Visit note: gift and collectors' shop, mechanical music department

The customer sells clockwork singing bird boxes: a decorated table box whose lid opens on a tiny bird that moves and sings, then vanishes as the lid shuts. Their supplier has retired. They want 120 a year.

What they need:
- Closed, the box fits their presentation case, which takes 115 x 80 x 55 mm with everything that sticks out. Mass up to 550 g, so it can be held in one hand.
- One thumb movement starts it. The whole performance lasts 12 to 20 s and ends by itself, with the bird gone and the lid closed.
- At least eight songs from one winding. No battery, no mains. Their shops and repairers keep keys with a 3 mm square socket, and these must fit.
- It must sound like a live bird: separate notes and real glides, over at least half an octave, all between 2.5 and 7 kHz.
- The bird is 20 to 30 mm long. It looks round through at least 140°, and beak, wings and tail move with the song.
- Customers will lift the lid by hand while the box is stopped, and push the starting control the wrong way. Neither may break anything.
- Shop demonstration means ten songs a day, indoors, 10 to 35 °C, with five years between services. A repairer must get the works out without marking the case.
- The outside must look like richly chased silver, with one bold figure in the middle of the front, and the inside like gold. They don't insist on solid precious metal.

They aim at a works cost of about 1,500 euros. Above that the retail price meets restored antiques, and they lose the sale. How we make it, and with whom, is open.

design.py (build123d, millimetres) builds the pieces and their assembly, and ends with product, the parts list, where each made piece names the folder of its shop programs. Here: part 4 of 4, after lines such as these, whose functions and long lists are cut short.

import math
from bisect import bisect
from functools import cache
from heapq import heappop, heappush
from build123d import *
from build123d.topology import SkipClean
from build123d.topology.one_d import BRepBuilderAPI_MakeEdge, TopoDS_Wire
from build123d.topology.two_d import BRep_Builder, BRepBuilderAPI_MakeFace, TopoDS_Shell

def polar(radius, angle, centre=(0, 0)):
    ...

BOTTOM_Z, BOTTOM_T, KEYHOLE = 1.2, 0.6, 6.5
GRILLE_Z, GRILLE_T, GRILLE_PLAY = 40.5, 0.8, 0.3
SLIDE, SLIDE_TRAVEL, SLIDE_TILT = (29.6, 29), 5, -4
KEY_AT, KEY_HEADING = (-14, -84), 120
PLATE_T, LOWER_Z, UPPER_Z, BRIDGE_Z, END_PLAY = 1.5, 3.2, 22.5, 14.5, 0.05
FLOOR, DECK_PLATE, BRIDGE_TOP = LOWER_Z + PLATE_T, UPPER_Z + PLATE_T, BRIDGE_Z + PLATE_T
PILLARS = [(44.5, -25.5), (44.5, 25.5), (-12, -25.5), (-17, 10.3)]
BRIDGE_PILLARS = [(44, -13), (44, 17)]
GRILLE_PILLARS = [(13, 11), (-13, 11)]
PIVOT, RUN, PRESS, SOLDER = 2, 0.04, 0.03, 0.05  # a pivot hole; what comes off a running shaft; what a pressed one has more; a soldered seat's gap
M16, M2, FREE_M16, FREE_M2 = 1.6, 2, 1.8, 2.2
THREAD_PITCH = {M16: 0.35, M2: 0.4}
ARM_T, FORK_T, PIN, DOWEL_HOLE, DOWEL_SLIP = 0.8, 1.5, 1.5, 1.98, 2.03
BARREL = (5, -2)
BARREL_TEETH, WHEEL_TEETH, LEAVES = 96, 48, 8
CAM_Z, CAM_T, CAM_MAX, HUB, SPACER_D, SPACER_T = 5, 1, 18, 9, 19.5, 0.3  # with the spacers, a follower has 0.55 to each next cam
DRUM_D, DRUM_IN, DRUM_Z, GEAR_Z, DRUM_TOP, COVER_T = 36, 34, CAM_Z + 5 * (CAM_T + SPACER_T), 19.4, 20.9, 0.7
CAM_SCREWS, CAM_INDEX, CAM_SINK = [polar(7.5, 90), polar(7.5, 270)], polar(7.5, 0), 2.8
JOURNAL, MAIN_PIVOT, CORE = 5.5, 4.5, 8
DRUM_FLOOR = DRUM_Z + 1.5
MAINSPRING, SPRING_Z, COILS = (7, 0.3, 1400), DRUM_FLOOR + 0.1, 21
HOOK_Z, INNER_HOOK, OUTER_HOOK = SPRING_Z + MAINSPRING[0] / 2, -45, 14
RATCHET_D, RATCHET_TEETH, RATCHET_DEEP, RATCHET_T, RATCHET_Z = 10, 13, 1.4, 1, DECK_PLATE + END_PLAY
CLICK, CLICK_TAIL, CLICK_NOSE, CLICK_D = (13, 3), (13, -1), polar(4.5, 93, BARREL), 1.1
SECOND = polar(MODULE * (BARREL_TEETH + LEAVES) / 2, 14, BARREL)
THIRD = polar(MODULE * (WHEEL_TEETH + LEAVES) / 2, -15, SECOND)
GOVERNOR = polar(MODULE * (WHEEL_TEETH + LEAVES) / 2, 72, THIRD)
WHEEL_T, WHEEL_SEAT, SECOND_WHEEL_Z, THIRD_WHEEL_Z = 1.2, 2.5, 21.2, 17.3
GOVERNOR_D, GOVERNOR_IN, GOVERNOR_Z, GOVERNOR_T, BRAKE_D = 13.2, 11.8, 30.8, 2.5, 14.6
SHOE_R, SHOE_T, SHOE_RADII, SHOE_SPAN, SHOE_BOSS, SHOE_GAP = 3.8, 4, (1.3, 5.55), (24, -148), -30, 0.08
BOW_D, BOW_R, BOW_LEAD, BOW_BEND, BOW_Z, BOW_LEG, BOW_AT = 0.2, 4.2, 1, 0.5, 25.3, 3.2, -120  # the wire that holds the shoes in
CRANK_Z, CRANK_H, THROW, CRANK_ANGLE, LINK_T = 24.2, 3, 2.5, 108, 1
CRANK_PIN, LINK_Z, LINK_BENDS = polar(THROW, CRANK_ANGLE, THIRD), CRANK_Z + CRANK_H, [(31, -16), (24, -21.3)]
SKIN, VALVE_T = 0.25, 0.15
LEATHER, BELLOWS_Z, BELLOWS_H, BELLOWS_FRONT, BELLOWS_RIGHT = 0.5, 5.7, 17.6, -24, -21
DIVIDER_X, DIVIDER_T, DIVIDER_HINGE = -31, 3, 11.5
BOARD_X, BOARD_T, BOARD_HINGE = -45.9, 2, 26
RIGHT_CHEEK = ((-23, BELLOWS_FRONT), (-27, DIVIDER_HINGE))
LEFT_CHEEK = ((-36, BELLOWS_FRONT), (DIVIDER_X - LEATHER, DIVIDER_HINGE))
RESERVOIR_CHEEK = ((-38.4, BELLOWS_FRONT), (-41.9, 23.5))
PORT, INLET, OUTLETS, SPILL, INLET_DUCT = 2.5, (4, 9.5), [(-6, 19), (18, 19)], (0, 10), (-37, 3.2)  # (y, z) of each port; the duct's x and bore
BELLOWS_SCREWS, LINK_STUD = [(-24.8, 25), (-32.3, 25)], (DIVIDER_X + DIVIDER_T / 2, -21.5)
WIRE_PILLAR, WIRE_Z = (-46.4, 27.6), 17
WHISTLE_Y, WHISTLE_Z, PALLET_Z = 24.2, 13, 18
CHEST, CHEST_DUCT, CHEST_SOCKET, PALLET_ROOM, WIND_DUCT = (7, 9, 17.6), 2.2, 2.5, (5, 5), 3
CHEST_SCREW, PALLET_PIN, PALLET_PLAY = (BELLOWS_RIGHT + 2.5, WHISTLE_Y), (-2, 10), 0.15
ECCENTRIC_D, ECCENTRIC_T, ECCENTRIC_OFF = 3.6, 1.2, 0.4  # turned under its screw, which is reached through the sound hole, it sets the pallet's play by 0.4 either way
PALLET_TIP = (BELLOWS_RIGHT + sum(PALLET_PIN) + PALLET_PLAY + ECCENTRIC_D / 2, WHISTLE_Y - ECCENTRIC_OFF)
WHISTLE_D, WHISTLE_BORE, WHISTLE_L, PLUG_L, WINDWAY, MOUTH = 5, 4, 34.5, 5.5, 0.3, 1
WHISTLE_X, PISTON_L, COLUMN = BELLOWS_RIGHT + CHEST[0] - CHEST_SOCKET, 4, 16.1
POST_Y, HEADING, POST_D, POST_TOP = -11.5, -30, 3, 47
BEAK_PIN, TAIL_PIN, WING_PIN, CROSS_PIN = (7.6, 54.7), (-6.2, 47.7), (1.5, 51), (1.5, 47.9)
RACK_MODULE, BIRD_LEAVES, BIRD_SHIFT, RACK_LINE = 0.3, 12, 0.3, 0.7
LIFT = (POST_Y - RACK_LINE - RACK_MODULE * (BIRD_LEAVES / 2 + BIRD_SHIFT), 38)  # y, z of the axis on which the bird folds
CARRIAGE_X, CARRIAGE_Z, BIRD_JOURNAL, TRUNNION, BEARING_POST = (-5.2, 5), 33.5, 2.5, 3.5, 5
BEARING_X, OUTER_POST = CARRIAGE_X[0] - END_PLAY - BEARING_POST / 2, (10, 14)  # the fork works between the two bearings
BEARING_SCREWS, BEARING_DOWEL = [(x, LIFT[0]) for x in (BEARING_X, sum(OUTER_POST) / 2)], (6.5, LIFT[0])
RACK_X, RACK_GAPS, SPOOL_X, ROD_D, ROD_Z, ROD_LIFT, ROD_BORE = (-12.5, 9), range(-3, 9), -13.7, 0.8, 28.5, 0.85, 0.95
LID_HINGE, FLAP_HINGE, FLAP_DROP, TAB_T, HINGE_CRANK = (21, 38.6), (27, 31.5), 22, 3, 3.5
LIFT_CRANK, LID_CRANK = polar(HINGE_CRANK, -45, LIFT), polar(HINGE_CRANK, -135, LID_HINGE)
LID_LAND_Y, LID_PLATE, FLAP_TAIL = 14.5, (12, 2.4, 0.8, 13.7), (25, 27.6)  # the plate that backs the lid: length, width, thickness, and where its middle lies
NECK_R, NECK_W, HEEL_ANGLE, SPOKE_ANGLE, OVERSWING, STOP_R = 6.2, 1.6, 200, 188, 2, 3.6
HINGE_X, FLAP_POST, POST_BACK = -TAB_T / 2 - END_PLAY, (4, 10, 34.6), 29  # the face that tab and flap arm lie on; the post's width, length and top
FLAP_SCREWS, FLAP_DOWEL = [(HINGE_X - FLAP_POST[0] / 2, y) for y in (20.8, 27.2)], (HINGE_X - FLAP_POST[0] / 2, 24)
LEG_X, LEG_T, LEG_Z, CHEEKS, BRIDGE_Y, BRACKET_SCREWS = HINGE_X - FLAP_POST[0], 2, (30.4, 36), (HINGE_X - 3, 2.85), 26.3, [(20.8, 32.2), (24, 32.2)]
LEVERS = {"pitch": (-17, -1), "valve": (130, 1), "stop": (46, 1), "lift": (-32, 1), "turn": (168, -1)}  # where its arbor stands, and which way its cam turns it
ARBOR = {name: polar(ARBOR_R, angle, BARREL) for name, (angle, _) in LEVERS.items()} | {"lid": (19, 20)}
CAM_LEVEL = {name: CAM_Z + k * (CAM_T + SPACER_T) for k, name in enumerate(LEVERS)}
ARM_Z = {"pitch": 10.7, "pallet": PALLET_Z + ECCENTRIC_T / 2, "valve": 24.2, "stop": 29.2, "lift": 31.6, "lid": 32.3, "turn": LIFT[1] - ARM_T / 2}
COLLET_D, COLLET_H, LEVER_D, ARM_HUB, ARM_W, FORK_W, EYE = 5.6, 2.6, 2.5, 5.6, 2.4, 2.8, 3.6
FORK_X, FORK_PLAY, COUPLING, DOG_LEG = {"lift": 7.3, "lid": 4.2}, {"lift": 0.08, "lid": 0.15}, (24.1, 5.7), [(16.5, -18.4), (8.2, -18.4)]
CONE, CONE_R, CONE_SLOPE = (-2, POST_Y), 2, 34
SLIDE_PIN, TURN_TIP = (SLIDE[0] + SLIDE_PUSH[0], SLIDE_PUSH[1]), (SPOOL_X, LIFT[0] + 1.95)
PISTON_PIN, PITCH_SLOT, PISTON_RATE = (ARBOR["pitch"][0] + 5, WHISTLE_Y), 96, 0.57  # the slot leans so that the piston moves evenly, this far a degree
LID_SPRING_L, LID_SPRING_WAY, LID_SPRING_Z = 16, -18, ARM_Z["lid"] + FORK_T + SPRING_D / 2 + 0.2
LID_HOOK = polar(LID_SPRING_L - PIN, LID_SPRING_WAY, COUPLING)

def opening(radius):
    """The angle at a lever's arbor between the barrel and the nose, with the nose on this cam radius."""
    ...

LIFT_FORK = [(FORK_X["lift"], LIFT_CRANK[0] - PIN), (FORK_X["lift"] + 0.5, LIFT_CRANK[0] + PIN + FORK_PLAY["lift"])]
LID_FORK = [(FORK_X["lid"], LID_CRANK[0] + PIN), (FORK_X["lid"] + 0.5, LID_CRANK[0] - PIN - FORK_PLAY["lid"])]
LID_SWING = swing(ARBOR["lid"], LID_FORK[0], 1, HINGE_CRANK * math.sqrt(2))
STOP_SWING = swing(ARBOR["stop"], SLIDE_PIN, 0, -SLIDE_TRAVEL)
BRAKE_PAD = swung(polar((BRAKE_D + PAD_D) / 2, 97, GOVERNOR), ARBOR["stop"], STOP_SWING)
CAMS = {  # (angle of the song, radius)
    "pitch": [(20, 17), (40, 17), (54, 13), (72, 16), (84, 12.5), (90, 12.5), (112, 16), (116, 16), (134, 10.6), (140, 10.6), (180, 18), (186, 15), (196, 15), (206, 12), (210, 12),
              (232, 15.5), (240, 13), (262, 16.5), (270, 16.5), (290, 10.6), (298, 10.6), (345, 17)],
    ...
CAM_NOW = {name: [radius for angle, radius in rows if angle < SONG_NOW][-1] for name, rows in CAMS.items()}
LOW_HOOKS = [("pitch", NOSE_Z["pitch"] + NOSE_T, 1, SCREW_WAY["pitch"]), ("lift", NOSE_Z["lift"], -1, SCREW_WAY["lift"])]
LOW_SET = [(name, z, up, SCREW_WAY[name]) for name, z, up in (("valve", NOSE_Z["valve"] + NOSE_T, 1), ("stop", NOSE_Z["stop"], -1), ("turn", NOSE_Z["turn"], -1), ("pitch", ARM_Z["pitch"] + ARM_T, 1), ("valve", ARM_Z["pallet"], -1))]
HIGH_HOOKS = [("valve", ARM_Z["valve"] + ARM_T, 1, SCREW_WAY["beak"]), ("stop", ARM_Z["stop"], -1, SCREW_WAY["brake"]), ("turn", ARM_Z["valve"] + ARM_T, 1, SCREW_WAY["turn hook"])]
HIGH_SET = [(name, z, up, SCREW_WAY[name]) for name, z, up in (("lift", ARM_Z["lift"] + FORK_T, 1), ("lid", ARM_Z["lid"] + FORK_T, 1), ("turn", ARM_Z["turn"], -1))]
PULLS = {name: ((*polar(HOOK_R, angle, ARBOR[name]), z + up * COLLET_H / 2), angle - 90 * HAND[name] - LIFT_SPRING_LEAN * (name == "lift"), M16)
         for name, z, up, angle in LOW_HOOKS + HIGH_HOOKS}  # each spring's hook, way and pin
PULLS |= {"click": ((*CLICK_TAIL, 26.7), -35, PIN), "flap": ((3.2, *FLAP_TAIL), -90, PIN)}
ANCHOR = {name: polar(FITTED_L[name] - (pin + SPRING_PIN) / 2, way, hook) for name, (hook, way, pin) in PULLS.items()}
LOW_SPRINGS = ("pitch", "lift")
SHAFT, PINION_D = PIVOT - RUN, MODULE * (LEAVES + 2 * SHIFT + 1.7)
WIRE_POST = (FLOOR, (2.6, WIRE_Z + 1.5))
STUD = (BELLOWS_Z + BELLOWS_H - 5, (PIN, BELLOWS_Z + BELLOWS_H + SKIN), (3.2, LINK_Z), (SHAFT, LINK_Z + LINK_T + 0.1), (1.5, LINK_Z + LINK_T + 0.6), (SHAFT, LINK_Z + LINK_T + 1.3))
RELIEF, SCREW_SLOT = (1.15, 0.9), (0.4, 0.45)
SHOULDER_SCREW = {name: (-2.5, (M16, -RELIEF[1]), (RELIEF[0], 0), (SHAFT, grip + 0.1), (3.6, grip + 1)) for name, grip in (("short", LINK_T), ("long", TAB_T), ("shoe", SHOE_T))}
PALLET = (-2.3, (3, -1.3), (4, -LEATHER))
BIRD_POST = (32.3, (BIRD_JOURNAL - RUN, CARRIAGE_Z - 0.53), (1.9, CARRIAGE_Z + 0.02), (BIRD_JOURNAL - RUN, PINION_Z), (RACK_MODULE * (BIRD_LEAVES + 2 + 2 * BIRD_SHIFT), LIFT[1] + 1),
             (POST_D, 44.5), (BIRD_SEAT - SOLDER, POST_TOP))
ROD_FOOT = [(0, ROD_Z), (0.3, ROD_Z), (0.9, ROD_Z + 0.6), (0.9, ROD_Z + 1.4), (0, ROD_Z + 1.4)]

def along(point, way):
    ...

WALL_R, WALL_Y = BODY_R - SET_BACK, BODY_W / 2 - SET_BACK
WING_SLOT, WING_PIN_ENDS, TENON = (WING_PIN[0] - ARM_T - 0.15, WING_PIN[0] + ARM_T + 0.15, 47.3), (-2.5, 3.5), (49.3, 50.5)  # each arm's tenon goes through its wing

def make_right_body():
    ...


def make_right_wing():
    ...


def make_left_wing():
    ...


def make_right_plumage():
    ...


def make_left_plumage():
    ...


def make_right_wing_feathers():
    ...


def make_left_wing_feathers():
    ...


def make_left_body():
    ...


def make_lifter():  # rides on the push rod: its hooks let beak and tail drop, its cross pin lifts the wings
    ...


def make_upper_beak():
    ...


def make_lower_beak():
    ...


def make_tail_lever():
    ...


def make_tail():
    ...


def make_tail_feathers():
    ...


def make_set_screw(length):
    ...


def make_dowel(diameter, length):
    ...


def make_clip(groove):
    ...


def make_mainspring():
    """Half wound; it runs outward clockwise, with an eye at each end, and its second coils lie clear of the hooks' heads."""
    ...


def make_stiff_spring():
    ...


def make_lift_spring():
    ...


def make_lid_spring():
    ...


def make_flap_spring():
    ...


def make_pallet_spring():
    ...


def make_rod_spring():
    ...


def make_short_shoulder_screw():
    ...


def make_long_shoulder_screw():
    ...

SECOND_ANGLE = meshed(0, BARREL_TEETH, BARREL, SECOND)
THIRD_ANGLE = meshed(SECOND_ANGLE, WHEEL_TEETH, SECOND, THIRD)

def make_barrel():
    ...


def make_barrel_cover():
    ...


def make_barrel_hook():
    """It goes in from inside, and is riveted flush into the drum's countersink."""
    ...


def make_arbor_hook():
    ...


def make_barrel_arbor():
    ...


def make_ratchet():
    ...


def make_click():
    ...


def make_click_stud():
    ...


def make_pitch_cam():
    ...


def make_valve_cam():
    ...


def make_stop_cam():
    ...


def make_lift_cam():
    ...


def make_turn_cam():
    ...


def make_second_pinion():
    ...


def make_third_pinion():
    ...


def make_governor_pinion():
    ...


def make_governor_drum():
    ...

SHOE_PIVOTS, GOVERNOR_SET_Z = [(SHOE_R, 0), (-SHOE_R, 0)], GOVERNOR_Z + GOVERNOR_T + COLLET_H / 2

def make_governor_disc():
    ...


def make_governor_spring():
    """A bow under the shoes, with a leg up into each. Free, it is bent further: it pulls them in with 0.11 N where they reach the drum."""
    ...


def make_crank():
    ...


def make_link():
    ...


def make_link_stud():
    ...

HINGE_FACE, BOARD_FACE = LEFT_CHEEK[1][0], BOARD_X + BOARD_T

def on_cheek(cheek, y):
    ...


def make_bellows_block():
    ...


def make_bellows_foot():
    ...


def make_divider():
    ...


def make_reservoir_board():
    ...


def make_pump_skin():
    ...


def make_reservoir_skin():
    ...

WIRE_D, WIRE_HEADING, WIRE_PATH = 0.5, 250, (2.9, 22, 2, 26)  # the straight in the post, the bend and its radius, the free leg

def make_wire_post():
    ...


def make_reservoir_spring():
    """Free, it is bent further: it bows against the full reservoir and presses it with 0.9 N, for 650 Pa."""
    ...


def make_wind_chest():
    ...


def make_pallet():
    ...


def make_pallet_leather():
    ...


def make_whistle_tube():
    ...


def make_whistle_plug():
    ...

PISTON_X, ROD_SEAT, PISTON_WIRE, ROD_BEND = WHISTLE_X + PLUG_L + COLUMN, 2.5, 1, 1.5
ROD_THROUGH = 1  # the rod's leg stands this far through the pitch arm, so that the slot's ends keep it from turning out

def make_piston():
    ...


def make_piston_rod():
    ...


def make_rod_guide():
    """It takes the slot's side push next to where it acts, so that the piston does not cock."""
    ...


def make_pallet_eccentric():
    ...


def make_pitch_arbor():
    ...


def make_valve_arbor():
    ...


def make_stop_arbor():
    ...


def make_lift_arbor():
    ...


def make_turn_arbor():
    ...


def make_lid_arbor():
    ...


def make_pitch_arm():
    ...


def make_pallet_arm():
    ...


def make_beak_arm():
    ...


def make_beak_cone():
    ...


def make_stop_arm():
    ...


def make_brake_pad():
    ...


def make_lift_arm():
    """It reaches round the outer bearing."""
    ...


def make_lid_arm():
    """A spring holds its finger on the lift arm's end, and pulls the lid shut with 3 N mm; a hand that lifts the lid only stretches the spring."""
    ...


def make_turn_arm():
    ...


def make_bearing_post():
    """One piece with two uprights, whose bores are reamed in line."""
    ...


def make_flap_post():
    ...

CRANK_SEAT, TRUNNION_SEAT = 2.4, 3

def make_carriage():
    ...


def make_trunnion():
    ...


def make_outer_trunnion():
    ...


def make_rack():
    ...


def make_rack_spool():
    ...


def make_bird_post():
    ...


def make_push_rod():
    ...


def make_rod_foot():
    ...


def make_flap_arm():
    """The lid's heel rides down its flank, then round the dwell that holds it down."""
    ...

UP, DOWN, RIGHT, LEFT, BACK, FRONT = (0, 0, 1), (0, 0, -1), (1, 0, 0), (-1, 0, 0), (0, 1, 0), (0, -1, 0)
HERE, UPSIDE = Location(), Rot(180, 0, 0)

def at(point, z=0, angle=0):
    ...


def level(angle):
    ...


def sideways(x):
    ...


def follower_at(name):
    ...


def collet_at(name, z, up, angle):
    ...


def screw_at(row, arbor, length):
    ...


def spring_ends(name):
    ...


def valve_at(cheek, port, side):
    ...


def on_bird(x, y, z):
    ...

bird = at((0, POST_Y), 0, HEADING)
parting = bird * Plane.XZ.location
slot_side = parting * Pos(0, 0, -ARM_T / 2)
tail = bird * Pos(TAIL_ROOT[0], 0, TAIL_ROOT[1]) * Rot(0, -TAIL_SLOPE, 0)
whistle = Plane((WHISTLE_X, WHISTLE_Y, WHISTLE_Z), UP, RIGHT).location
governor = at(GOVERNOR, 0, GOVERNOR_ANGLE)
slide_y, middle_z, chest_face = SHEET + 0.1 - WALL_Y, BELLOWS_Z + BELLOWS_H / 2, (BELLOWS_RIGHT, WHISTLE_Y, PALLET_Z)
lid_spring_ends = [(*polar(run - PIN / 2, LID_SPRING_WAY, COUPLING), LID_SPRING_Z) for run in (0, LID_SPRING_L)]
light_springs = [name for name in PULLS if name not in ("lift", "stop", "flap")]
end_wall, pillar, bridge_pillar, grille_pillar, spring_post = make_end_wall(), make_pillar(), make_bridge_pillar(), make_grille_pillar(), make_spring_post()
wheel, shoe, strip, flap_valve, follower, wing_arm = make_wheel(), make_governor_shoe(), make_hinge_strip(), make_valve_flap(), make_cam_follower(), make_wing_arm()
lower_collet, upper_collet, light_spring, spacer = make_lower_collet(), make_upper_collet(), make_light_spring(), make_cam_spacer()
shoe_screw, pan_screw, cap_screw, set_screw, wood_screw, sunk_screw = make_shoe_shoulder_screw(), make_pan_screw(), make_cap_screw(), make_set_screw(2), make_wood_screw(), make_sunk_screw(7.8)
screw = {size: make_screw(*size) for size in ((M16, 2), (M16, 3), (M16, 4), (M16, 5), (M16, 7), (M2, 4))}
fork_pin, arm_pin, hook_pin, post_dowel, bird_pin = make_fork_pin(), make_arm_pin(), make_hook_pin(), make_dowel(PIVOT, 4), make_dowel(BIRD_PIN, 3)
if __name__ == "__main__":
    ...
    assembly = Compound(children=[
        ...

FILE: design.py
        *[at(p) * grille_pillar for p in GRILLE_PILLARS],  # Grille pillar
        *[at(p, FLOOR if name in LOW_SPRINGS else DECK_PLATE) * spring_post for name, p in ANCHOR.items()],  # Spring post
        *[at(p, z) * pan_screw for points, z in ((PILLARS, DECK_PLATE), (BRIDGE_PILLARS, BRIDGE_TOP)) for p in points],  # Plate screw
        *[at(p, z) * UPSIDE * screw[M2, 4] for points, z in ((PILLARS, BOTTOM_Z), ([CHEST_SCREW], LOWER_Z)) for p in points],  # Case screw
        *[at(p, z) * UPSIDE * screw[M16, 4] for points, z in ((BEARING_SCREWS + FLAP_SCREWS, UPPER_Z), ([WIRE_PILLAR], LOWER_Z)) for p in points],  # Post screw
        *[at(p, UPPER_Z) * post_dowel for p in (BEARING_DOWEL, FLAP_DOWEL)],  # Post dowel
        *[at(p, GRILLE_Z + GRILLE_T) * screw[M16, 3] for p in GRILLE_PILLARS],  # Grille screw

        at(BARREL) * make_barrel(),  # Barrel-1
        at(BARREL) * make_barrel_cover(),  # Barrel cover-1
        at(BARREL) * make_barrel_arbor(),  # Barrel arbor-1
        at(BARREL, SPRING_Z) * make_mainspring(),  # Mainspring-1
        along((*BARREL, HOOK_Z), level(OUTER_HOOK)) * make_barrel_hook(),  # Barrel hook-1
        along((*BARREL, HOOK_Z), level(INNER_HOOK)) * make_arbor_hook(),  # Arbor hook-1
        at(BARREL, CAM_LEVEL["pitch"]) * make_pitch_cam(),  # Pitch cam-1
        at(BARREL, CAM_LEVEL["valve"]) * make_valve_cam(),  # Valve cam-1
        at(BARREL, CAM_LEVEL["stop"]) * make_stop_cam(),  # Stop cam-1
        at(BARREL, CAM_LEVEL["lift"]) * make_lift_cam(),  # Lift cam-1
        at(BARREL, CAM_LEVEL["turn"]) * make_turn_cam(),  # Turn cam-1
        *[at(BARREL, z + CAM_T) * spacer for z in CAM_LEVEL.values()],  # Cam spacer
        at(BARREL) * at(CAM_INDEX, DRUM_FLOOR - 8) * make_dowel(PIVOT, 8),  # Cam dowel-1
        *[at(BARREL) * at(p, CAM_Z) * UPSIDE * sunk_screw for p in CAM_SCREWS],  # Cam screw
        at(BARREL, RATCHET_Z) * make_ratchet(),  # Ratchet-1
        at(CLICK, RATCHET_Z) * make_click(),  # Click-1
        at(CLICK) * make_click_stud(),  # Click stud-1
        *[place * hook_pin for place in (at(CLICK_TAIL, RATCHET_Z), along((0.1, *FLAP_TAIL), RIGHT))],  # Hook pin
        at(SECOND, 0, SECOND_ANGLE) * make_second_pinion(),  # Second pinion-1
        at(THIRD, 0, THIRD_ANGLE) * make_third_pinion(),  # Third pinion-1
        governor * make_governor_pinion(),  # Governor pinion-1
        *[place * wheel for place in (at(SECOND, SECOND_WHEEL_Z, SECOND_ANGLE), at(THIRD, THIRD_WHEEL_Z, THIRD_ANGLE))],  # Wheel
        at(GOVERNOR) * make_governor_drum(),  # Governor drum-1
        at(GOVERNOR, 0, -90) * make_governor_disc(),  # Governor disc-1
        along((GOVERNOR[0] + SHAFT / 2 + 2, GOVERNOR[1], GOVERNOR_SET_Z), RIGHT) * set_screw,  # Governor screw-1
        *[at(GOVERNOR, GOVERNOR_Z - END_PLAY - SHOE_T, angle) * shoe for angle in (-90, 90)],  # Governor shoe
        at(GOVERNOR, BOW_Z, BOW_AT - 90) * make_governor_spring(),  # Governor spring-1
        at(THIRD, 0, CRANK_ANGLE) * make_crank(),  # Crank-1
        along((*polar(-SHAFT / 2 - 3, CRANK_ANGLE, THIRD), CRANK_Z + CRANK_H / 2), level(CRANK_ANGLE + 180)) * make_set_screw(3),  # Crank screw-1
        Pos(0, 0, LINK_Z + END_PLAY) * make_link(),  # Link-1
        at(LINK_STUD) * make_link_stud(),  # Link stud-1
        at(LINK_STUD, STUD[3][1] + END_PLAY, 90) * make_clip(1.5),  # Link clip-1
        at(CRANK_PIN, LINK_Z) * make_short_shoulder_screw(),  # Short shoulder screw-1
        *[at(GOVERNOR, GOVERNOR_Z, -90) * at(p) * UPSIDE * shoe_screw for p in SHOE_PIVOTS],  # Shoe shoulder screw
        along((HINGE_X, *FLAP_HINGE), RIGHT) * make_long_shoulder_screw(),  # Long shoulder screw-1

        HERE * make_bellows_block(),  # Bellows block-1
        Pos(0, 0, FLOOR) * make_bellows_foot(),  # Bellows foot-1
        *[at(p, LOWER_Z) * UPSIDE * wood_screw for p in BELLOWS_SCREWS],  # Bellows screw
        sideways(DIVIDER_X) * make_divider(),  # Divider-1
        sideways(BOARD_X) * make_reservoir_board(),  # Reservoir board-1
        *[sideways(x) * Pos(y, middle_z) * strip for x, y in ((HINGE_FACE, DIVIDER_HINGE), (BOARD_FACE, BOARD_HINGE))],  # Hinge strip
        *[valve_at(*row) * flap_valve for row in ((RIGHT_CHEEK, INLET, 1), (LEFT_CHEEK, INLET, -1), *((RESERVOIR_CHEEK, port, 1) for port in OUTLETS))],  # Valve flap
        sideways(BOARD_FACE) * Pos(SPILL[0] + 1, SPILL[1]) * flap_valve,  # Spill flap-1
        HERE * make_pump_skin(),  # Pump skin-1
        HERE * make_reservoir_skin(),  # Reservoir skin-1
        at(WIRE_PILLAR, 0, WIRE_HEADING) * make_wire_post(),  # Wire post-1
        at(WIRE_PILLAR, WIRE_Z, WIRE_HEADING) * Pos(-WIRE_POST[1][0] / 2, 0) * make_reservoir_spring(),  # Reservoir spring-1
        HERE * make_wind_chest(),  # Wind chest-1
        along(chest_face, RIGHT) * make_pallet(),  # Pallet-1
        along(chest_face, RIGHT) * Pos(0, 0, PALLET_PIN[0]) * make_dowel(1, PALLET_PIN[1]),  # Pallet pin-1
        along(chest_face, RIGHT) * Pos(0, 0, -LEATHER) * make_pallet_leather(),  # Pallet leather-1
        along(chest_face, RIGHT) * Pos(0, 0, -PALLET_ROOM[1]) * make_pallet_spring(),  # Pallet spring-1
        whistle * make_whistle_tube(),  # Whistle tube-1
        whistle * make_whistle_plug(),  # Whistle plug-1
        whistle * Pos(0, 0, PLUG_L + COLUMN) * make_piston(),  # Piston-1
        Pos(PISTON_X + PISTON_L - ROD_SEAT, WHISTLE_Y, WHISTLE_Z) * Rot(-90, 0, 0) * make_piston_rod(),  # Piston rod-1
        whistle * make_rod_guide(),  # Rod guide-1

        at(ARBOR["pitch"]) * make_pitch_arbor(),  # Pitch arbor-1
        at(ARBOR["valve"]) * make_valve_arbor(),  # Valve arbor-1
        at(ARBOR["stop"]) * make_stop_arbor(),  # Stop arbor-1
        at(ARBOR["lift"]) * make_lift_arbor(),  # Lift arbor-1
        at(ARBOR["lid"]) * make_lid_arbor(),  # Lid arbor-1
        at(ARBOR["turn"]) * make_turn_arbor(),  # Turn arbor-1
        *[follower_at(name) * follower for name in LEVERS],  # Cam follower
        *[collet_at(*row) * lower_collet for row in LOW_HOOKS + LOW_SET],  # Lower collet
        *[collet_at(*row) * upper_collet for row in HIGH_HOOKS + HIGH_SET],  # Upper collet
        *[screw_at(row, arbor, 7) * screw[M16, 7] for rows, arbor in ((LOW_HOOKS, LEVER_D - RUN), (HIGH_HOOKS, SHAFT)) for row in rows],  # Hook screw
        *[screw_at(row, arbor, 2) * set_screw for rows, arbor in ((LOW_SET, LEVER_D - RUN), (HIGH_SET[1:], SHAFT)) for row in rows],  # Set screw
        screw_at(HIGH_SET[0], SHAFT, 3) * screw[M16, 3],  # Lever screw-1
        *[along(spring_ends(name)[0], level(PULLS[name][1])) * light_spring for name in light_springs],  # Light spring
        along(spring_ends("stop")[0], level(PULLS["stop"][1])) * make_stiff_spring(),  # Stiff spring-1
        along(spring_ends("lift")[0], level(PULLS["lift"][1])) * make_lift_spring(),  # Lift spring-1
        along(spring_ends("flap")[0], FRONT) * make_flap_spring(),  # Flap spring-1
        along(lid_spring_ends[0], level(LID_SPRING_WAY)) * make_lid_spring(),  # Lid spring-1
        at(ARBOR["pitch"], ARM_Z["pitch"]) * make_pitch_arm(),  # Pitch arm-1
        at(ARBOR["valve"], ARM_Z["pallet"]) * make_pallet_arm(),  # Pallet arm-1
        at(PALLET_TIP, ARM_Z["pallet"] - ECCENTRIC_T) * Pos(0, ECCENTRIC_OFF) * make_pallet_eccentric(),  # Pallet eccentric-1
        at(PALLET_TIP, ARM_Z["pallet"] + ARM_T) * screw[M16, 2],  # Eccentric screw-1
        at(ARBOR["valve"], ARM_Z["valve"]) * make_beak_arm(),  # Beak arm-1
        at(CONE) * make_beak_cone(),  # Beak cone-1
        at(ARBOR["stop"], ARM_Z["stop"]) * make_stop_arm(),  # Stop arm-1
        at(BRAKE_PAD, ARM_Z["stop"] + ARM_T) * make_brake_pad(),  # Brake pad-1
        at(BRAKE_PAD, ARM_Z["stop"]) * make_dowel(PIN, 3),  # Brake pin-1
        at(SLIDE_PIN, ARM_Z["stop"] + ARM_T) * UPSIDE * make_dowel(PIN, 5),  # Slide pin-1
        at(ARBOR["lift"], ARM_Z["lift"]) * make_lift_arm(),  # Lift arm-1
        at(ARBOR["lid"], ARM_Z["lid"]) * make_lid_arm(),  # Lid arm-1
        *[at(p, ARM_Z[name]) * fork_pin for name, points in (("lift", LIFT_FORK), ("lid", LID_FORK)) for p in points],  # Fork pin
        *[at(p, ARM_Z[name]) * arm_pin for name, p in (("lift", COUPLING), ("lid", LID_HOOK))],  # Arm pin
        at(ARBOR["turn"], ARM_Z["turn"]) * make_turn_arm(),  # Turn arm-1

        HERE * make_bearing_post(),  # Bearing post-1
        HERE * make_carriage(),  # Carriage-1
        along((0, *LIFT), RIGHT) * make_trunnion(),  # Trunnion-1
        along((0, *LIFT), RIGHT) * make_outer_trunnion(),  # Outer trunnion-1
        along((CARRIAGE_X[1] - CRANK_SEAT, *LIFT_CRANK), RIGHT) * make_dowel(PIN, 6),  # Carriage pin-1
        Pos(0, *LIFT) * make_rack(),  # Rack-1
        along((SPOOL_X, *LIFT), RIGHT) * make_rack_spool(),  # Rack spool-1
        HERE * make_flap_post(),  # Flap post-1
        sideways(-TAB_T / 2) * make_flap_arm(),  # Flap arm-1
        along((-TAB_T / 2, *LID_CRANK), RIGHT) * make_dowel(PIN, 8),  # Lid pin-1

        at((0, POST_Y), 0, 180 / BIRD_LEAVES) * make_bird_post(),  # Bird post-1
        at((0, POST_Y), BIRD_POST[1][1] + 0.01, 90) * make_clip(1.9),  # Post clip-1
        bird * make_push_rod(),  # Push rod-1
        bird * make_rod_foot(),  # Rod foot-1
        bird * Pos(0, 0, ROD_FOOT[-1][1]) * make_rod_spring(),  # Rod spring-1
        slot_side * make_lifter(),  # Lifter-1
        parting * at(CROSS_PIN, -3) * make_dowel(ROD_D, 6),  # Cross pin-1
        parting * make_right_body(),  # Right body-1
        parting * make_left_body(),  # Left body-1
        slot_side * make_upper_beak(),  # Upper beak-1
        slot_side * make_lower_beak(),  # Lower beak-1
        slot_side * make_tail_lever(),  # Tail lever-1
        tail * make_tail(),  # Tail-1
        tail * make_tail_feathers(),  # Tail feathers-1
        *[parting * at(p, -1.5) * bird_pin for p in (BEAK_PIN, TAIL_PIN)],  # Bird pin
        bird * along((WING_PIN_ENDS[0], 0, WING_PIN[1]), RIGHT) * make_dowel(1, 6),  # Wing pin-1
        *[bird * Pos(WING_PIN[0], 0) * Rot(0, 0, angle) * sideways(END_PLAY) * wing_arm for angle in (0, 180)],  # Wing arm
        parting * make_left_wing(),  # Left wing-1
        parting * make_right_wing(),  # Right wing-1
        parting * make_left_wing_feathers(),  # Left wing feathers-1
        parting * make_right_wing_feathers(),  # Right wing feathers-1
        parting * make_left_plumage(),  # Left plumage-1
        parting * make_right_plumage(),  # Right plumage-1
    ])

    # ---- Pieces
    def made(material, finish, *names, **more):
        return {name: {"folder": name.lower().replace(" ", "_"), "material": material, "finish": finish, **more} for name in names}

    def small_screw(diameter, length, *names):
        return {name: {"bought": f"spectacle screw M{diameter} x {length}, head {2.5 if diameter == M16 else 3}, slotted, stainless", "material": "stainless steel 304", "finish": "stainless steel",
                       "grams": round(screw[diameter, length].volume * 0.0079, 2), "threads": [thread(diameter, (0, 0, 0), (0, 0, -length), True)]} for name in names}

    def thread(diameter, start, end, male=False):
        return {"male": male, "d": diameter, "pitch": THREAD_PITCH[diameter], "from": start, "to": end}

    pieces = {
        **made("nickel silver", "silver", "Base band", "Upper band", "Bottom", "Front wall", "Cherub", "Back wall", "End wall", "Rim", "Top", "Slide"),
        **made("nickel silver", "gold", "Lid"),  # silvered first; its top is masked and stays silver while the rest is gilt
        **made("brass C260", "gold", "Grille", "Flap", "Lid tab", "Lid plate", "Flap arm"),
        **made("brass C260", "brass", "Cam spacer", "Slide plate", "Key wing", "Lower plate", "Top plate", "Train bridge", "Pitch cam", "Valve cam", "Stop cam", "Lift cam", "Turn cam", "Link", "Bellows foot",
               "Piston rod", "Governor shoe", "Lifter"),
        **made("brass C360", "brass", "Key pipe", "Pillar", "Bridge pillar", "Grille pillar", "Spring post", "Hook pin", "Barrel", "Barrel cover", "Wheel", "Governor drum", "Governor disc", "Crank", "Link stud",
               "Wire post", "Wind chest", "Pallet", "Whistle tube", "Whistle plug", "Piston", "Lower collet", "Upper collet", "Beak cone", "Bearing post", "Carriage", "Rack spool", "Flap post", "Hinge bracket", "Pallet eccentric", "Rod guide"),
        **made("steel C45", "steel", "Barrel arbor", "Arbor hook", "Ratchet", "Click", "Click stud", "Second pinion", "Third pinion", "Governor pinion", "Short shoulder screw", "Long shoulder screw", "Pitch arbor", "Valve arbor",
               "Stop arbor", "Lift arbor", "Turn arbor", "Cam follower", "Pitch arm", "Pallet arm", "Beak arm", "Stop arm", "Lift arm", "Lid arm", "Turn arm", "Trunnion", "Rack", "Push rod", "Rod foot",
               "Shoe shoulder screw", "Lid arbor", "Fork pin", "Arm pin", "Outer trunnion"), **made("mild steel S235", "steel", "Barrel hook", set=True),
        **made("spring steel", "steel", "Light spring", "Stiff spring", "Lift spring", "Lid spring", "Flap spring", "Pallet spring", "Rod spring"), **made("spring steel", "steel", "Reservoir spring", "Governor spring", flexible=True),
        **made("maple", "maple", "Bellows block", "Divider", "Reservoir board"),
        **made("leather", "#d9cbb0 leather", "Hinge strip", "Valve flap", "Pump skin", "Reservoir skin", "Brake pad", "Pallet leather"), **made("leather", "#d9cbb0 leather", "Spill flap", folder="valve_flap"),
        **{name: {"bought": f"small dyed feathers, for the {where}", "material": "felt", "finish": f"{colour} paint", "grams": 0.01} for name, where, colour in (
            ("Right plumage", "right side", "#2b1a22"), ("Left plumage", "left side", "#2b1a22"), ("Right wing feathers", "right wing", "#3a1a1c"), ("Left wing feathers", "left wing", "#3a1a1c"), ("Tail feathers", "tail", "#16260f"))},
        **made("brass C360", "#4a0f1c paint", "Bird post"), **made("brass C360", "#2b1a22 paint", "Right body", "Left body"), **made("brass C260", "#3a1a1c paint", "Right wing", "Left wing", "Wing arm"),
        **made("brass C260", "#16260f paint", "Tail", "Tail lever"), **made("brass C260", "#6b645a paint", "Upper beak", "Lower beak"),
        **small_screw(M2, 4, "Case screw"), **small_screw(M16, 3, "Grille screw", "Lever screw"), **small_screw(M16, 4, "Post screw"), **small_screw(M16, 7, "Hook screw"),
        **small_screw(M16, 2, "Eccentric screw"), **small_screw(M16, 5, "Bracket screw"),
        "Cam screw": {"bought": f"spectacle screw M1.6 x 7.8, countersunk head {CAM_SINK}, slotted, stainless", "material": "stainless steel 304", "finish": "stainless steel", "grams": 0.13,
                      "threads": [thread(M16, (0, 0, -1), (0, 0, -7.8), True)]},
        "Mainspring": {"bought": "clock mainspring {} x {} x {}, eye at each end".format(*MAINSPRING), "material": "spring steel", "finish": "blackened steel", "grams": 23, "flexible": True},
        **{name: {"bought": size} for name, size in {
            "Slide screw": "ISO4762 M1.6x4", "Plate screw": "ISO7045 M2x4", "Governor screw": "ISO4026 M1.6x2", "Set screw": "ISO4026 M1.6x2", "Crank screw": "ISO4026 M1.6x3", "Bellows screw": "WOOD 2x8",
            "Post clip": "DIN6799 1.9", "Link clip": "DIN6799 1.5", "Hinge pin": "ISO2338 2x8", "Cam dowel": "ISO2338 2x8", "Brake pin": "ISO2338 1.5x3", "Slide pin": "ISO2338 1.5x5", "Carriage pin": "ISO2338 1.5x6",
            "Post dowel": "ISO2338 2x4", "Stop pin": "ISO2338 1.5x6", "Lid pin": "ISO2338 1.5x8", "Pallet pin": "ISO2338 1x10", "Wing pin": "ISO2338 1x6", "Cross pin": "ISO2338 0.8x6", "Bird pin": "ISO2338 0.6x3"}.items()}}
    pieces["Grille screw"]["finish"] = "gold"
    for kind, sizes in SHOULDER_SCREW.items():
        pieces[f"{kind.title()} shoulder screw"]["threads"] = [thread(M16, (0, 0, -RELIEF[1]), (0, 0, sizes[0]), True)]
    for name, points, top, depth in (("Crank", [(THROW, 0)], LINK_Z, CRANK_H), ("Governor disc", SHOE_PIVOTS, GOVERNOR_Z + GOVERNOR_T, GOVERNOR_T)):
        pieces[name]["threads"] = [thread(M16, (*p, top), (*p, top - depth)) for p in points]
    pieces["Flap post"]["threads"] = [thread(M16, (HINGE_X, *p), (LEG_X, *p)) for p in (FLAP_HINGE, *BRACKET_SCREWS)] + [thread(M16, (*p, DECK_PLATE), (*p, DECK_PLATE + 4.4)) for p in FLAP_SCREWS]

    def copies(name, *numbers):
        return [f"{name}-{k}" for k in numbers]

    def one(*names):
        return [name if name[-1].isdigit() or name[0] == "@" else name + "-1" for name in names]

    # Each collet: its lever, its copy, its screw, the way that screw points, and the arm on it
    nose = {name: f"Cam follower-{k}" for k, name in enumerate(LEVERS, 1)}
    arbor = {name: f"{name.title()} arbor-1" for name in ARBOR}
    arms = [nose["pitch"], nose["lift"], nose["valve"], nose["stop"], nose["turn"], *one("Pitch arm", "Pallet arm", "Beak arm", "Stop arm"), None, *one("Lift arm", "Lid arm", "Turn arm")]
    collets = list(zip(LOW_HOOKS + LOW_SET + HIGH_HOOKS + HIGH_SET, copies("Lower collet", *range(1, 8)) + copies("Upper collet", *range(1, 7)),
                       copies("Hook screw", 1, 2) + copies("Set screw", 1, 2, 3, 4, 5) + copies("Hook screw", 3, 4, 5) + one("Lever screw") + copies("Set screw", 6, 7), arms))
    carried = {"Beak arm-1": one("Beak cone"), "Stop arm-1": one("Slide pin", "Brake pin", "Brake pad"), "Pallet arm-1": one("Pallet eccentric", "Eccentric screw"),
               "Lift arm-1": copies("Fork pin", 1, 2) + ["Arm pin-1"], "Lid arm-1": copies("Fork pin", 3, 4) + ["Arm pin-2"]}
    spring = {name: f"{kind} spring-{k}" for kind, names in (("Light", light_springs), ("Stiff", ["stop"]), ("Lift", ["lift"]), ("Flap", ["flap"])) for k, name in enumerate(names, 1)}
    anchor = {name: f"Spring post-{k}" for k, name in enumerate(ANCHOR, 1)}
    cams = {name: f"{name.title()} cam-1" for name in LEVERS}
    spacers = copies("Cam spacer", 1, 2, 3, 4, 5)

    bodies = {
        "frame": one("Base band"), "winding arbor": one("Barrel arbor", "Arbor hook", "Ratchet"), "click": one("Click", "Hook pin-1"),
        "barrel": one("Barrel", "Barrel cover", "Barrel hook", "Mainspring", "Cam dowel", *cams.values(), *spacers, *copies("Cam screw", 1, 2)),
        "second arbor": one("Second pinion", "Wheel-1"), "crank arbor": one("Third pinion", "Wheel-2", "Crank", "Crank screw", "Short shoulder screw-1"),
        "governor": one("Governor pinion", "Governor disc", "Governor screw", "Governor spring", *copies("Shoe shoulder screw", 1, 2)), "shoe 1": ["Governor shoe-1"], "shoe 2": ["Governor shoe-2"],
        "link": one("Link"), "divider": one("Divider", "Link stud", "Link clip"), "reservoir": one("Reservoir board", "Spill flap"),
        "pallet": one("Pallet", "Pallet pin", "Pallet leather"), "piston": one("Piston", "Piston rod"), "slide": one("Slide", "Slide plate", *copies("Slide screw", 1, 2)),
        **{f"{name} lever": [arbor[name], *(copy for row, *parts in collets if row[0] == name for copy in parts + carried.get(parts[-1], []) if copy)] for name in ARBOR},
        "lid": one("Lid", "Lid tab", "Lid plate", "Lid pin", "Hinge pin"), "flap": one("Flap", "Flap arm", "Hook pin-2"), "carriage": one("Carriage", "Trunnion", "Outer trunnion", "Carriage pin"), "rack": one("Rack", "Rack spool"),
        "bird": one("Bird post", "Post clip", "Right body", "Left body", "Upper beak", "Wing pin", "Rod spring", "Right plumage", "Left plumage", *copies("Bird pin", 1, 2)), "push rod": one("Push rod", "Rod foot", "Lifter", "Cross pin"),
        "beak": one("Lower beak"), "tail": one("Tail lever", "Tail", "Tail feathers"), "left wing": one("Left wing", "Wing arm-1", "Left wing feathers"),
        "right wing": one("Right wing", "Wing arm-2", "Right wing feathers")}

    def joined(how, first, *others):
        return [[*one(first, other), how] for other in others]

    walls = one("Front wall", "End wall-1", "Back wall", "End wall-2")
    joins = [  # case, top, lid and flap are hard-soldered, dressed and then plated; so are the wings before they are painted. In the movement, solder is soft solder
        *joined("solder", "Base band", "Bottom", *walls), *joined("solder", "Upper band", *walls), *joined("solder", "Front wall", "Cherub"), *joined("solder", "Rim", "Top"), *joined("press", "Rim", "Upper band"),
        *(pair for k in range(4) for pair in joined("solder", walls[k], walls[k - 1])), *joined("solder", "Flap arm", "Flap", "Hook pin-2"), *joined("solder", "Key pipe", "Key wing"),
        *joined("solder", "Lid", "Lid tab", "Lid plate"), *joined("solder", "Lid tab", "Lid plate"), *joined("glue", "Lid tab", "Lid pin"), *joined("press", "Lid tab", "Hinge pin"), *joined("solder", "Hinge bracket", "Stop pin"),
        *joined("press", "Lower plate", *copies("Pillar", 1, 2, 3, 4), *copies("Bridge pillar", 1, 2), *(anchor[name] for name in LOW_SPRINGS)),
        *joined("press", "Top plate", "Governor drum", "Click stud", *copies("Grille pillar", 1, 2), *copies("Post dowel", 1, 2), *(copy for name, copy in anchor.items() if name not in LOW_SPRINGS)),
        *joined("press", "Barrel", "Barrel cover", "Cam dowel"), *joined("stake", "Barrel hook", "Barrel"), *joined("press", "Barrel arbor", "Arbor hook", "Ratchet"), *joined("solder", "Click", "Hook pin-1"),
        *joined("press", "Second pinion", "Wheel-1"), *joined("press", "Third pinion", "Wheel-2"),
        # Each valve flap is glued along one edge only and lifts off its port; the rims of the skins are glued to the boards too
        *joined("glue", "Bellows block", "Wind chest", "Pump skin", "Reservoir skin", *copies("Hinge strip", 1, 2), *copies("Valve flap", 1, 2, 3, 4)),
        *joined("glue", "Divider", "Link stud", "Hinge strip-1"), *joined("glue", "Reservoir board", "Spill flap", "Hinge strip-2"), *joined("solder", "Wire post", "Reservoir spring"),
        *joined("glue", "Wind chest", "Case screw-5"), *joined("solder", "Whistle tube", "Wind chest", "Whistle plug"), *joined("solder", "Piston", "Piston rod"), *joined("solder", "Pallet", "Pallet pin"), *joined("glue", "Pallet", "Pallet leather"),
        *([arm, copy, "solder"] for _, copy, _, arm in collets if arm), *(pair for arm in one("Lift arm", "Lid arm") for pair in joined("press", arm, *carried[arm])), *joined("press", "Whistle tube", "Rod guide"),
        *joined("solder", "Beak arm", "Beak cone"), *joined("solder", "Stop arm", "Slide pin", "Brake pin"), *joined("glue", "Brake pad", "Brake pin", "Stop arm"),
        *joined("press", "Carriage", "Trunnion", "Outer trunnion"), *joined("solder", "Carriage", "Carriage pin"), *joined("solder", "Rack", "Rack spool"),
        *joined("solder", "Push rod", "Rod foot"), *joined("solder", "Lifter", "Cross pin"), *joined("glue", "Push rod", "Lifter"), *joined("glue", "Tail lever", "Tail"),
        *joined("glue", "Right body", "Left body", "Bird post", "Upper beak", "Wing pin", *copies("Bird pin", 1, 2)), *joined("solder", "Wing arm-1", "Left wing"), *joined("solder", "Wing arm-2", "Right wing"),
        *joined("glue", "Right body", "Right plumage"), *joined("glue", "Left body", "Left plumage"), *(pair for name in ("Right wing", "Left wing", "Tail") for pair in joined("glue", name, name + " feathers")),
        *joined("glue", "Crank", "Short shoulder screw"), *joined("glue", "Governor disc", *copies("Shoe shoulder screw", 1, 2)), *joined("glue", "Flap post", "Long shoulder screw")]  # thread lock, where they turn

    # ---- Motion
    def joint(name, on, moves, point, axis, span=None, kind="hinge", **more):
        return {"name": name, "type": kind, "on": on, "moves": moves, "at": point, "axis": axis, **({"range": [round(v, 2) for v in span]} if span else {}), **more}

    def lever_range(name):
        return sorted(LEVERS[name][1] * (opening(pick(r for _, r in CAMS[name])) - opening(CAM_NOW[name])) for pick in (min, max))

    def follows(name, rider, leader, toward):
        return {"joint": name, "between": one(rider, leader), "toward": toward}

    rack_travel = math.radians(RACK_MODULE * BIRD_LEAVES / 2)  # mm a degree
    ahead, across = level(HEADING), level(HEADING + 90)

    joints = [
        joint("winding", "frame", "winding arbor", (*BARREL, LOWER_Z), UP, holds_by=one("Click", "Ratchet")),  # it turns one way only, and the spring is full after 12 turns
        joint("click", "frame", "click", (*CLICK, RATCHET_Z), UP, (-11, 0)),
        joint("song", "frame", "barrel", (*BARREL, DRUM_Z), UP), joint("second", "frame", "second arbor", (*SECOND, UPPER_Z), UP), joint("crank", "frame", "crank arbor", (*THIRD, UPPER_Z), UP),
        joint("governor", "frame", "governor", (*GOVERNOR, UPPER_Z), UP),
        *(joint(f"shoe {k}", "governor", f"shoe {k}", (*polar(SHOE_R, angle, GOVERNOR), GOVERNOR_Z - 1), UP, (-1.5, 2.4)) for k, angle in ((1, -90), (2, 90))),
        joint("link", "divider", "link", (*LINK_STUD, LINK_Z), UP),
        joint("pump", "frame", "divider", (HINGE_FACE + LEATHER / 2, DIVIDER_HINGE, middle_z), UP, (-5, 5), flexes="Hinge strip-1"),
        joint("reservoir", "frame", "reservoir", (BOARD_FACE + LEATHER / 2, BOARD_HINGE, middle_z), UP, (0, 5), flexes="Hinge strip-2", holds_by="load"),
        *(joint(f"{name} lever", "frame", f"{name} lever", (*ARBOR[name], UPPER_Z), UP, (-STOP_SWING, 0) if name == "stop" else lever_range(name)) for name in LEVERS),
        joint("lid lever", "frame", "lid lever", (*ARBOR["lid"], UPPER_Z), UP, (-LID_SWING, 0)),
        joint("pitch", "frame", "piston", (PISTON_X, WHISTLE_Y, WHISTLE_Z), RIGHT, [-PISTON_RATE * angle for angle in lever_range("pitch")[::-1]], "slide"),
        joint("pallet", "frame", "pallet", chest_face, RIGHT, (-0.5, 0), "slide"),
        joint("start", "frame", "slide", (SLIDE[0], -WALL_Y, SLIDE[1]), RIGHT, (-SLIDE_TRAVEL, 0), "slide"),
        joint("lid", "frame", "lid", (0, *LID_HINGE), RIGHT, (-OVERSWING, 90)), joint("flap", "frame", "flap", (0, *FLAP_HINGE), RIGHT, (0, FLAP_DROP)),
        joint("fold", "frame", "carriage", (BEARING_X, *LIFT), RIGHT, (-90, 0)),
        joint("rack", "carriage", "rack", (0, *LIFT), RIGHT, [rack_travel * (h - HEADING) for h in (-181, -19)], "slide"),
        joint("turn", "carriage", "bird", (0, POST_Y, CARRIAGE_Z + 1), UP, (-181 - HEADING, -19 - HEADING)),
        joint("push rod", "bird", "push rod", (0, POST_Y, LIFT[1]), UP, (0, ROD_LIFT), "slide"),
        joint("beak", "bird", "beak", on_bird(BEAK_PIN[0], 0, BEAK_PIN[1]), across, (0, 31)), joint("tail", "bird", "tail", on_bird(TAIL_PIN[0], 0, TAIL_PIN[1]), across, (-13.5, 0)),
        joint("left wing", "bird", "left wing", on_bird(WING_PIN[0], 0, WING_PIN[1]), ahead, (0, 19.5)), joint("right wing", "bird", "right wing", on_bird(WING_PIN[0], 0, WING_PIN[1]), ahead, (-19.5, 0))]

    # ---- Order of assembly
    def put(names, way=None, travel=45, **more):
        names = one(*names) if isinstance(names, list) else one(names)
        return {"put": names, **({"from": way, "travel": travel} if way else {}), **more}

    def group(name, *steps):
        return {"group": name, "steps": list(steps)}

    def arm_steps(rows):
        """Each arm is soldered to its collet, slid down its arbor and set."""
        for (_, z, up, angle), copy, set_by, arm in sorted(rows, key=lambda row: row[0][1]):
            if arm:
                yield group(arm[:-2].lower() + arm[-2:], put(copy), put(arm, (0, 0, -up), 5), *(put(part, DOWN if part == "Pallet eccentric-1" else UP, 8) for part in carried.get(arm, [])))
            yield put("@" + arm[:-2].lower() + arm[-2:] if arm else copy, UP)
            yield put(set_by, level(angle), 3)

    def hooked(name, side):
        return put(spring[name], path=[[3 * v for v in level(PULLS[name][1] + 90 * side)], [0, 0, 45]])

    def lever_steps(name):
        yield group(name + " lever", put(arbor[name]), *arm_steps([row for row in collets[:7] if row[0][0] == name and row[3] != "Pitch arm-1"]))
        yield put(f"@{name} lever", UP, turn={"at": (*ARBOR[name], 0), "axis": UP, "angle": round(LEVERS[name][1] * (opening(19.6) - opening(CAM_NOW[name])))})

    sides = (("Left", "Wing arm-1", across), ("Right", "Wing arm-2", level(HEADING - 90)))
    order = [
        put("Base band"), put("Bottom", DOWN, 5), *(put(copy, way, 10) for copy, way in zip(walls, (FRONT, RIGHT, BACK, LEFT))), put("Upper band", UP, 10), put("Cherub", FRONT, 10),
        put("Slide", FRONT, 10), put("Slide plate", path=[[0, 3, 0], [0, 0, 20]]), put(copies("Slide screw", 1, 2), BACK, 8),
        group("movement",
              put("Lower plate"), put(copies("Pillar", 1, 2, 3, 4) + copies("Bridge pillar", 1, 2) + [anchor[name] for name in LOW_SPRINGS], UP, 10),
              group("barrel", put("Barrel"), put("Barrel hook", path=[[3 * v for v in level(OUTER_HOOK + 180)], [0, 0, 10]]), put("Cam dowel", DOWN, 10),
                    group("winding arbor", put("Barrel arbor"), put("Arbor hook", level(INNER_HOOK), 10)), put("@winding arbor", UP, 25), put("Mainspring", in_place="wound"), put("Barrel cover", UP, 10),
                    *(put(copy, DOWN, 15) for pair in list(zip(spacers, cams.values()))[::-1] for copy in pair), put(copies("Cam screw", 1, 2), DOWN, 10)),
              put("@barrel", UP), *(step for name in LEVERS for step in lever_steps(name)), *arm_steps(collets[5:6]), put(arbor["lid"], UP), hooked("pitch", -1), hooked("lift", 1),
              put("Train bridge", path=[[0, 0, 2], [30, 0, 0]]), put(copies("Plate screw", 5, 6), UP), put("Governor pinion", UP),
              group("third arbor", put("Third pinion"), put("Wheel-2", DOWN, 6)), put("@third arbor", UP), group("second arbor", put("Second pinion"), put("Wheel-1", UP, 6)), put("@second arbor", UP),
              put("Bellows foot", UP),
              group("bellows", put("Bellows block"), *(put(copy, UP, 25) for copy in copies("Valve flap", 1, 2, 3, 4) + copies("Hinge strip", 1, 2)), put("Divider", UP, 25),
                    group("board", put("Reservoir board"), put("Spill flap", RIGHT, 5)), put("@board", LEFT, 10), put("Pump skin", FRONT, 60), put("Reservoir skin", FRONT, 60), put("Link stud", UP, 10),
                    group("whistle", put("Wind chest"), put("Whistle tube", RIGHT, 5), put("Whistle plug", RIGHT, 40),
                          group("piston", put("Piston rod"), put("Rod guide", LEFT, 15), put("Piston", LEFT, 5)), put("@piston", RIGHT, 20),
                          group("pallet", put("Pallet"), put("Pallet pin", RIGHT, 5), put("Pallet leather", RIGHT, 12)), put("@pallet", LEFT, 12)),
                    put("Pallet spring", RIGHT, 10), put("@whistle", RIGHT, 10)),
              put("@bellows", path=[[0, 0, ROD_THROUGH + ARM_T + END_PLAY], [-90, 0, 0]]), put(copies("Bellows screw", 1, 2) + ["Case screw-5"], DOWN, 10),
              group("reservoir spring", put("Wire post"), put("Reservoir spring", level(WIRE_HEADING), 5)), put("@reservoir spring", LEFT, 10), put("Post screw-5", DOWN, 10),
              group("top plate", put("Top plate"), put(one("Governor drum") + copies("Grille pillar", 1, 2) + copies("Post dowel", 1, 2) + [copy for name, copy in anchor.items() if name not in LOW_SPRINGS], UP, 10),
                    put(one("Bearing post", "Flap post"), UP, 10), put(copies("Post screw", 1, 2, 3, 4), DOWN, 10)),
              put("@top plate", UP), put(copies("Plate screw", 1, 2, 3, 4), UP), put("Ratchet", UP), group("click", put("Click"), put("Hook pin-1", UP, 5)), put("@click", UP), put("Click stud", UP), hooked("click", -1),
              group("governor", put("Governor disc"), put("Governor shoe-1", DOWN, 10), put("Governor shoe-2", DOWN, 10), put(copies("Shoe shoulder screw", 1, 2), DOWN, 10), put("Governor spring", DOWN, 5)),
              put("@governor", UP), put("Governor screw", RIGHT, 15),
              put("Crank", UP), put("Crank screw", level(CRANK_ANGLE + 180), 3), put("Link", UP), put("Short shoulder screw", UP), put("Link clip", FRONT, 10),
              *arm_steps(collets[7:10]), hooked("valve", 1), hooked("stop", 1), hooked("turn", -1), *arm_steps(collets[10:12]), put("Lid spring", path=[[0, -3, 0], [0, 0, 45]]),
              group("carriage", put("Carriage"), put("Carriage pin", RIGHT, 5)), put("@carriage", UP), put("Trunnion", LEFT), put("Outer trunnion", RIGHT),
              group("rack", put("Rack"), put("Rack spool", LEFT, 5)), put("@rack", LEFT, 60), *arm_steps(collets[12:]),
              group("flap", put("Flap arm"), put("Hook pin-2", RIGHT, 8), put("Flap", UP, 5)), put("@flap", UP), put("Long shoulder screw", RIGHT, 50), put(spring["flap"], path=[[0, 0, -1.6], [3.2, 0, 0], [0, 0, 4.4], [0, 30, 0]]),
              put("Grille", UP), put(copies("Grille screw", 1, 2), UP),
              # The hinge is threaded through the oval, and comes down on the movement while its sides are open: the lid pin is seen into the fork
              group("lid", put("Lid tab"), put("Lid plate", BACK, 5), put("Lid", BACK, 10), put("Lid pin", RIGHT, 10), put("Hinge bracket", path=[[0, 5, 0], [0, 0, -15]]), put(one("Hinge pin", "Stop pin"), RIGHT, 12)),
              group("top", put("Rim"), put("Top", UP, 10), put("@lid", path=[[0, -14.5, 0], [0, 0, 20]])), put("@top", UP), put(copies("Bracket screw", 1, 2), LEFT, 45),
              group("bird", put("Bird post"), group("push rod", put("Push rod"), put("Rod foot", DOWN, 5), put("Rod spring", UP, 25)), put("@push rod", DOWN, 25),
                    group("lifter", put("Lifter"), put("Cross pin", across, 8)), put("@lifter", UP, 5),
                    put("Right body", level(HEADING - 90), 8), put(copies("Bird pin", 1, 2), across, 5), put("Lower beak", across, 5), put("Upper beak", across, 5), put("Tail lever", across, 5),
                    put("Left body", across, 8), put("Tail", UP, 15), put("Tail feathers", UP, 15),
                    *(step for side, arm, way in sides for step in (group(f"{side.lower()} wing", put(arm), put(f"{side} wing", way, 5)), put(f"@{side.lower()} wing", way, 10))),
                    put("Wing pin", level(HEADING + 180), 20), *(put(f"{side} {coat}", way, 10) for side, _, way in sides for coat in ("plumage", "wing feathers"))),
              put("@bird", UP), put("Post clip", FRONT, 25)),
        put("@movement", UP), put(copies("Case screw", 1, 2, 3, 4), DOWN, 10),
        put("Key pipe", UP), put("Key wing", level(KEY_HEADING), 8)]

    product = {
        "name": "Singing bird box", "yearly": 120, "pieces": pieces, "bodies": bodies, "joins": joins, "joints": joints, "order": order, "beside": one("Key pipe", "Key wing"),
        "couples": [{"follows": "second", "drive": "song", "ratio": -BARREL_TEETH / LEAVES, "between": one("Second pinion", "Barrel")},
                    {"follows": "crank", "drive": "second", "ratio": -WHEEL_TEETH / LEAVES, "between": one("Third pinion", "Wheel-1")},
                    {"follows": "governor", "drive": "crank", "ratio": -WHEEL_TEETH / LEAVES, "between": one("Governor pinion", "Wheel-2")},
                    {"follows": "turn", "drive": "rack", "ratio": 1 / rack_travel, "between": one("Bird post", "Rack")},
                    {"follows": "rack", "drive": "turn lever", "ratio": 150 * rack_travel / -lever_range("turn")[0], "between": one("Rack spool", "Turn arm")},
                    {"follows": "pitch", "drive": "pitch lever", "ratio": -PISTON_RATE, "between": one("Piston rod", "Pitch arm")},
                    # No teeth: a thumb pushes slide and pin to the right, and the pin throws the slide back when the song ends; they press on each other one way only
                    {"follows": "start", "drive": "stop lever", "ratio": SLIDE_TRAVEL / STOP_SWING, "between": one("Slide plate", "Slide pin")}],
        "loops": [{"between": ["link", "crank arbor"], "at": (*CRANK_PIN, LINK_Z), "axis": UP}],
        "stops": [{"joint": "lid", "at": -OVERSWING, "between": one("Lid tab", "Stop pin")}, {"joint": "stop lever", "at": round(-STOP_SWING, 2), "between": one("Brake pad", "Governor disc")}],
        "followers": [*(follows(f"{name} lever", nose[name], cams[name], -hand) for name, (_, hand) in LEVERS.items()), follows("click", "Click", "Ratchet", 1),
                      follows("pallet", "Pallet pin", "Pallet eccentric", 1), follows("lid lever", "Lid arm", "Lift arm", -1),
                      follows("fold", "Carriage pin", "Fork pin-1", -1), follows("lid", "Lid pin", "Fork pin-3", 1),
                      follows("flap", "Flap arm", "Lid tab", -1), follows("push rod", "Rod foot", "Beak cone", -1), follows("beak", "Lower beak", "Lifter", 1), follows("tail", "Tail lever", "Lifter", -1),
                      follows("left wing", "Wing arm-1", "Cross pin", -1), follows("right wing", "Wing arm-2", "Cross pin", 1)],
        "drives": [{"joint": "song", "by": one("Barrel arbor", "Barrel"), "rated": 0.1, "peak": 0.18, "speed": 24, "brake": True}],  # the mainspring between them is the only motor, and the stop arm's pad its brake
        "springs": [*({"copy": spring[name], "from": [name + " lever" * (name in ARBOR), spring_ends(name)[0]], "to": ["frame", spring_ends(name)[1]]} for name in PULLS),
                    {"copy": "Lid spring-1", "from": ["lift lever", lid_spring_ends[0]], "to": ["lid lever", lid_spring_ends[1]]},
                    {"copy": "Governor spring-1", **{end: [body, (*polar(math.hypot(BOW_R, BOW_LEAD), BOW_AT + angle, GOVERNOR), BOW_Z + BOW_LEG)] for end, body, angle in (("from", "shoe 1", -90), ("to", "shoe 2", 90))}},
                    {"copy": "Pallet spring-1", "from": ["frame", (BELLOWS_RIGHT - PALLET_ROOM[1], WHISTLE_Y, PALLET_Z)], "to": ["pallet", (BELLOWS_RIGHT + PALLET[1][1], WHISTLE_Y, PALLET_Z)]},
                    {"copy": "Rod spring-1", "from": ["bird", (0, POST_Y, BIRD_POST[0])], "to": ["push rod", (0, POST_Y, ROD_FOOT[-1][1])]},
                    {"copy": "Mainspring-1", "from": ["winding arbor", (*polar(CORE / 2 + 0.2, INNER_HOOK, BARREL), HOOK_Z)], "to": ["barrel", (*polar(DRUM_IN / 2 - 0.2, OUTER_HOOK, BARREL), HOOK_Z)]}],
        "cables": [{"d": 0.3, "finish": "#d9cbb0 linen", "through": [["reservoir", (BOARD_FACE + VALVE_T, SPILL[0] - 1.5, SPILL[1]), RIGHT],  # just taut with the reservoir full: any more air lifts the spill flap
                                                                    ["frame", (*on_cheek(RESERVOIR_CHEEK, SPILL[0] - 1.5), SPILL[1]), RIGHT]]}],
        "slings": [["Pump skin-1", "frame", "divider"], ["Reservoir skin-1", "frame", "reservoir"]], "bends": [one("Reservoir spring", "Reservoir board")],
        "show": [{"move": {"song": 105}, "seconds": 2, "steady": True}, {"move": {"song": 170}, "seconds": 1.2, "steady": True}, {"move": {"song": 360}, "seconds": 3.6, "steady": True}],
        "spec": {"grams": 425,
                 "work": [{"drive": "song", "by": "spring", "out": "lid", "travel": 90, "newtons": 3, "rated": 100}],
                 "flows": [{"of": "air", "bar": 0.006, "in": (-35, WHISTLE_Y, PALLET_Z), "out": (WHISTLE_X + PLUG_L + MOUTH / 2, WHISTLE_Y, WHISTLE_Z + 1), "open": {"song": 15}, "shut": {"song": 0}}]},
    }
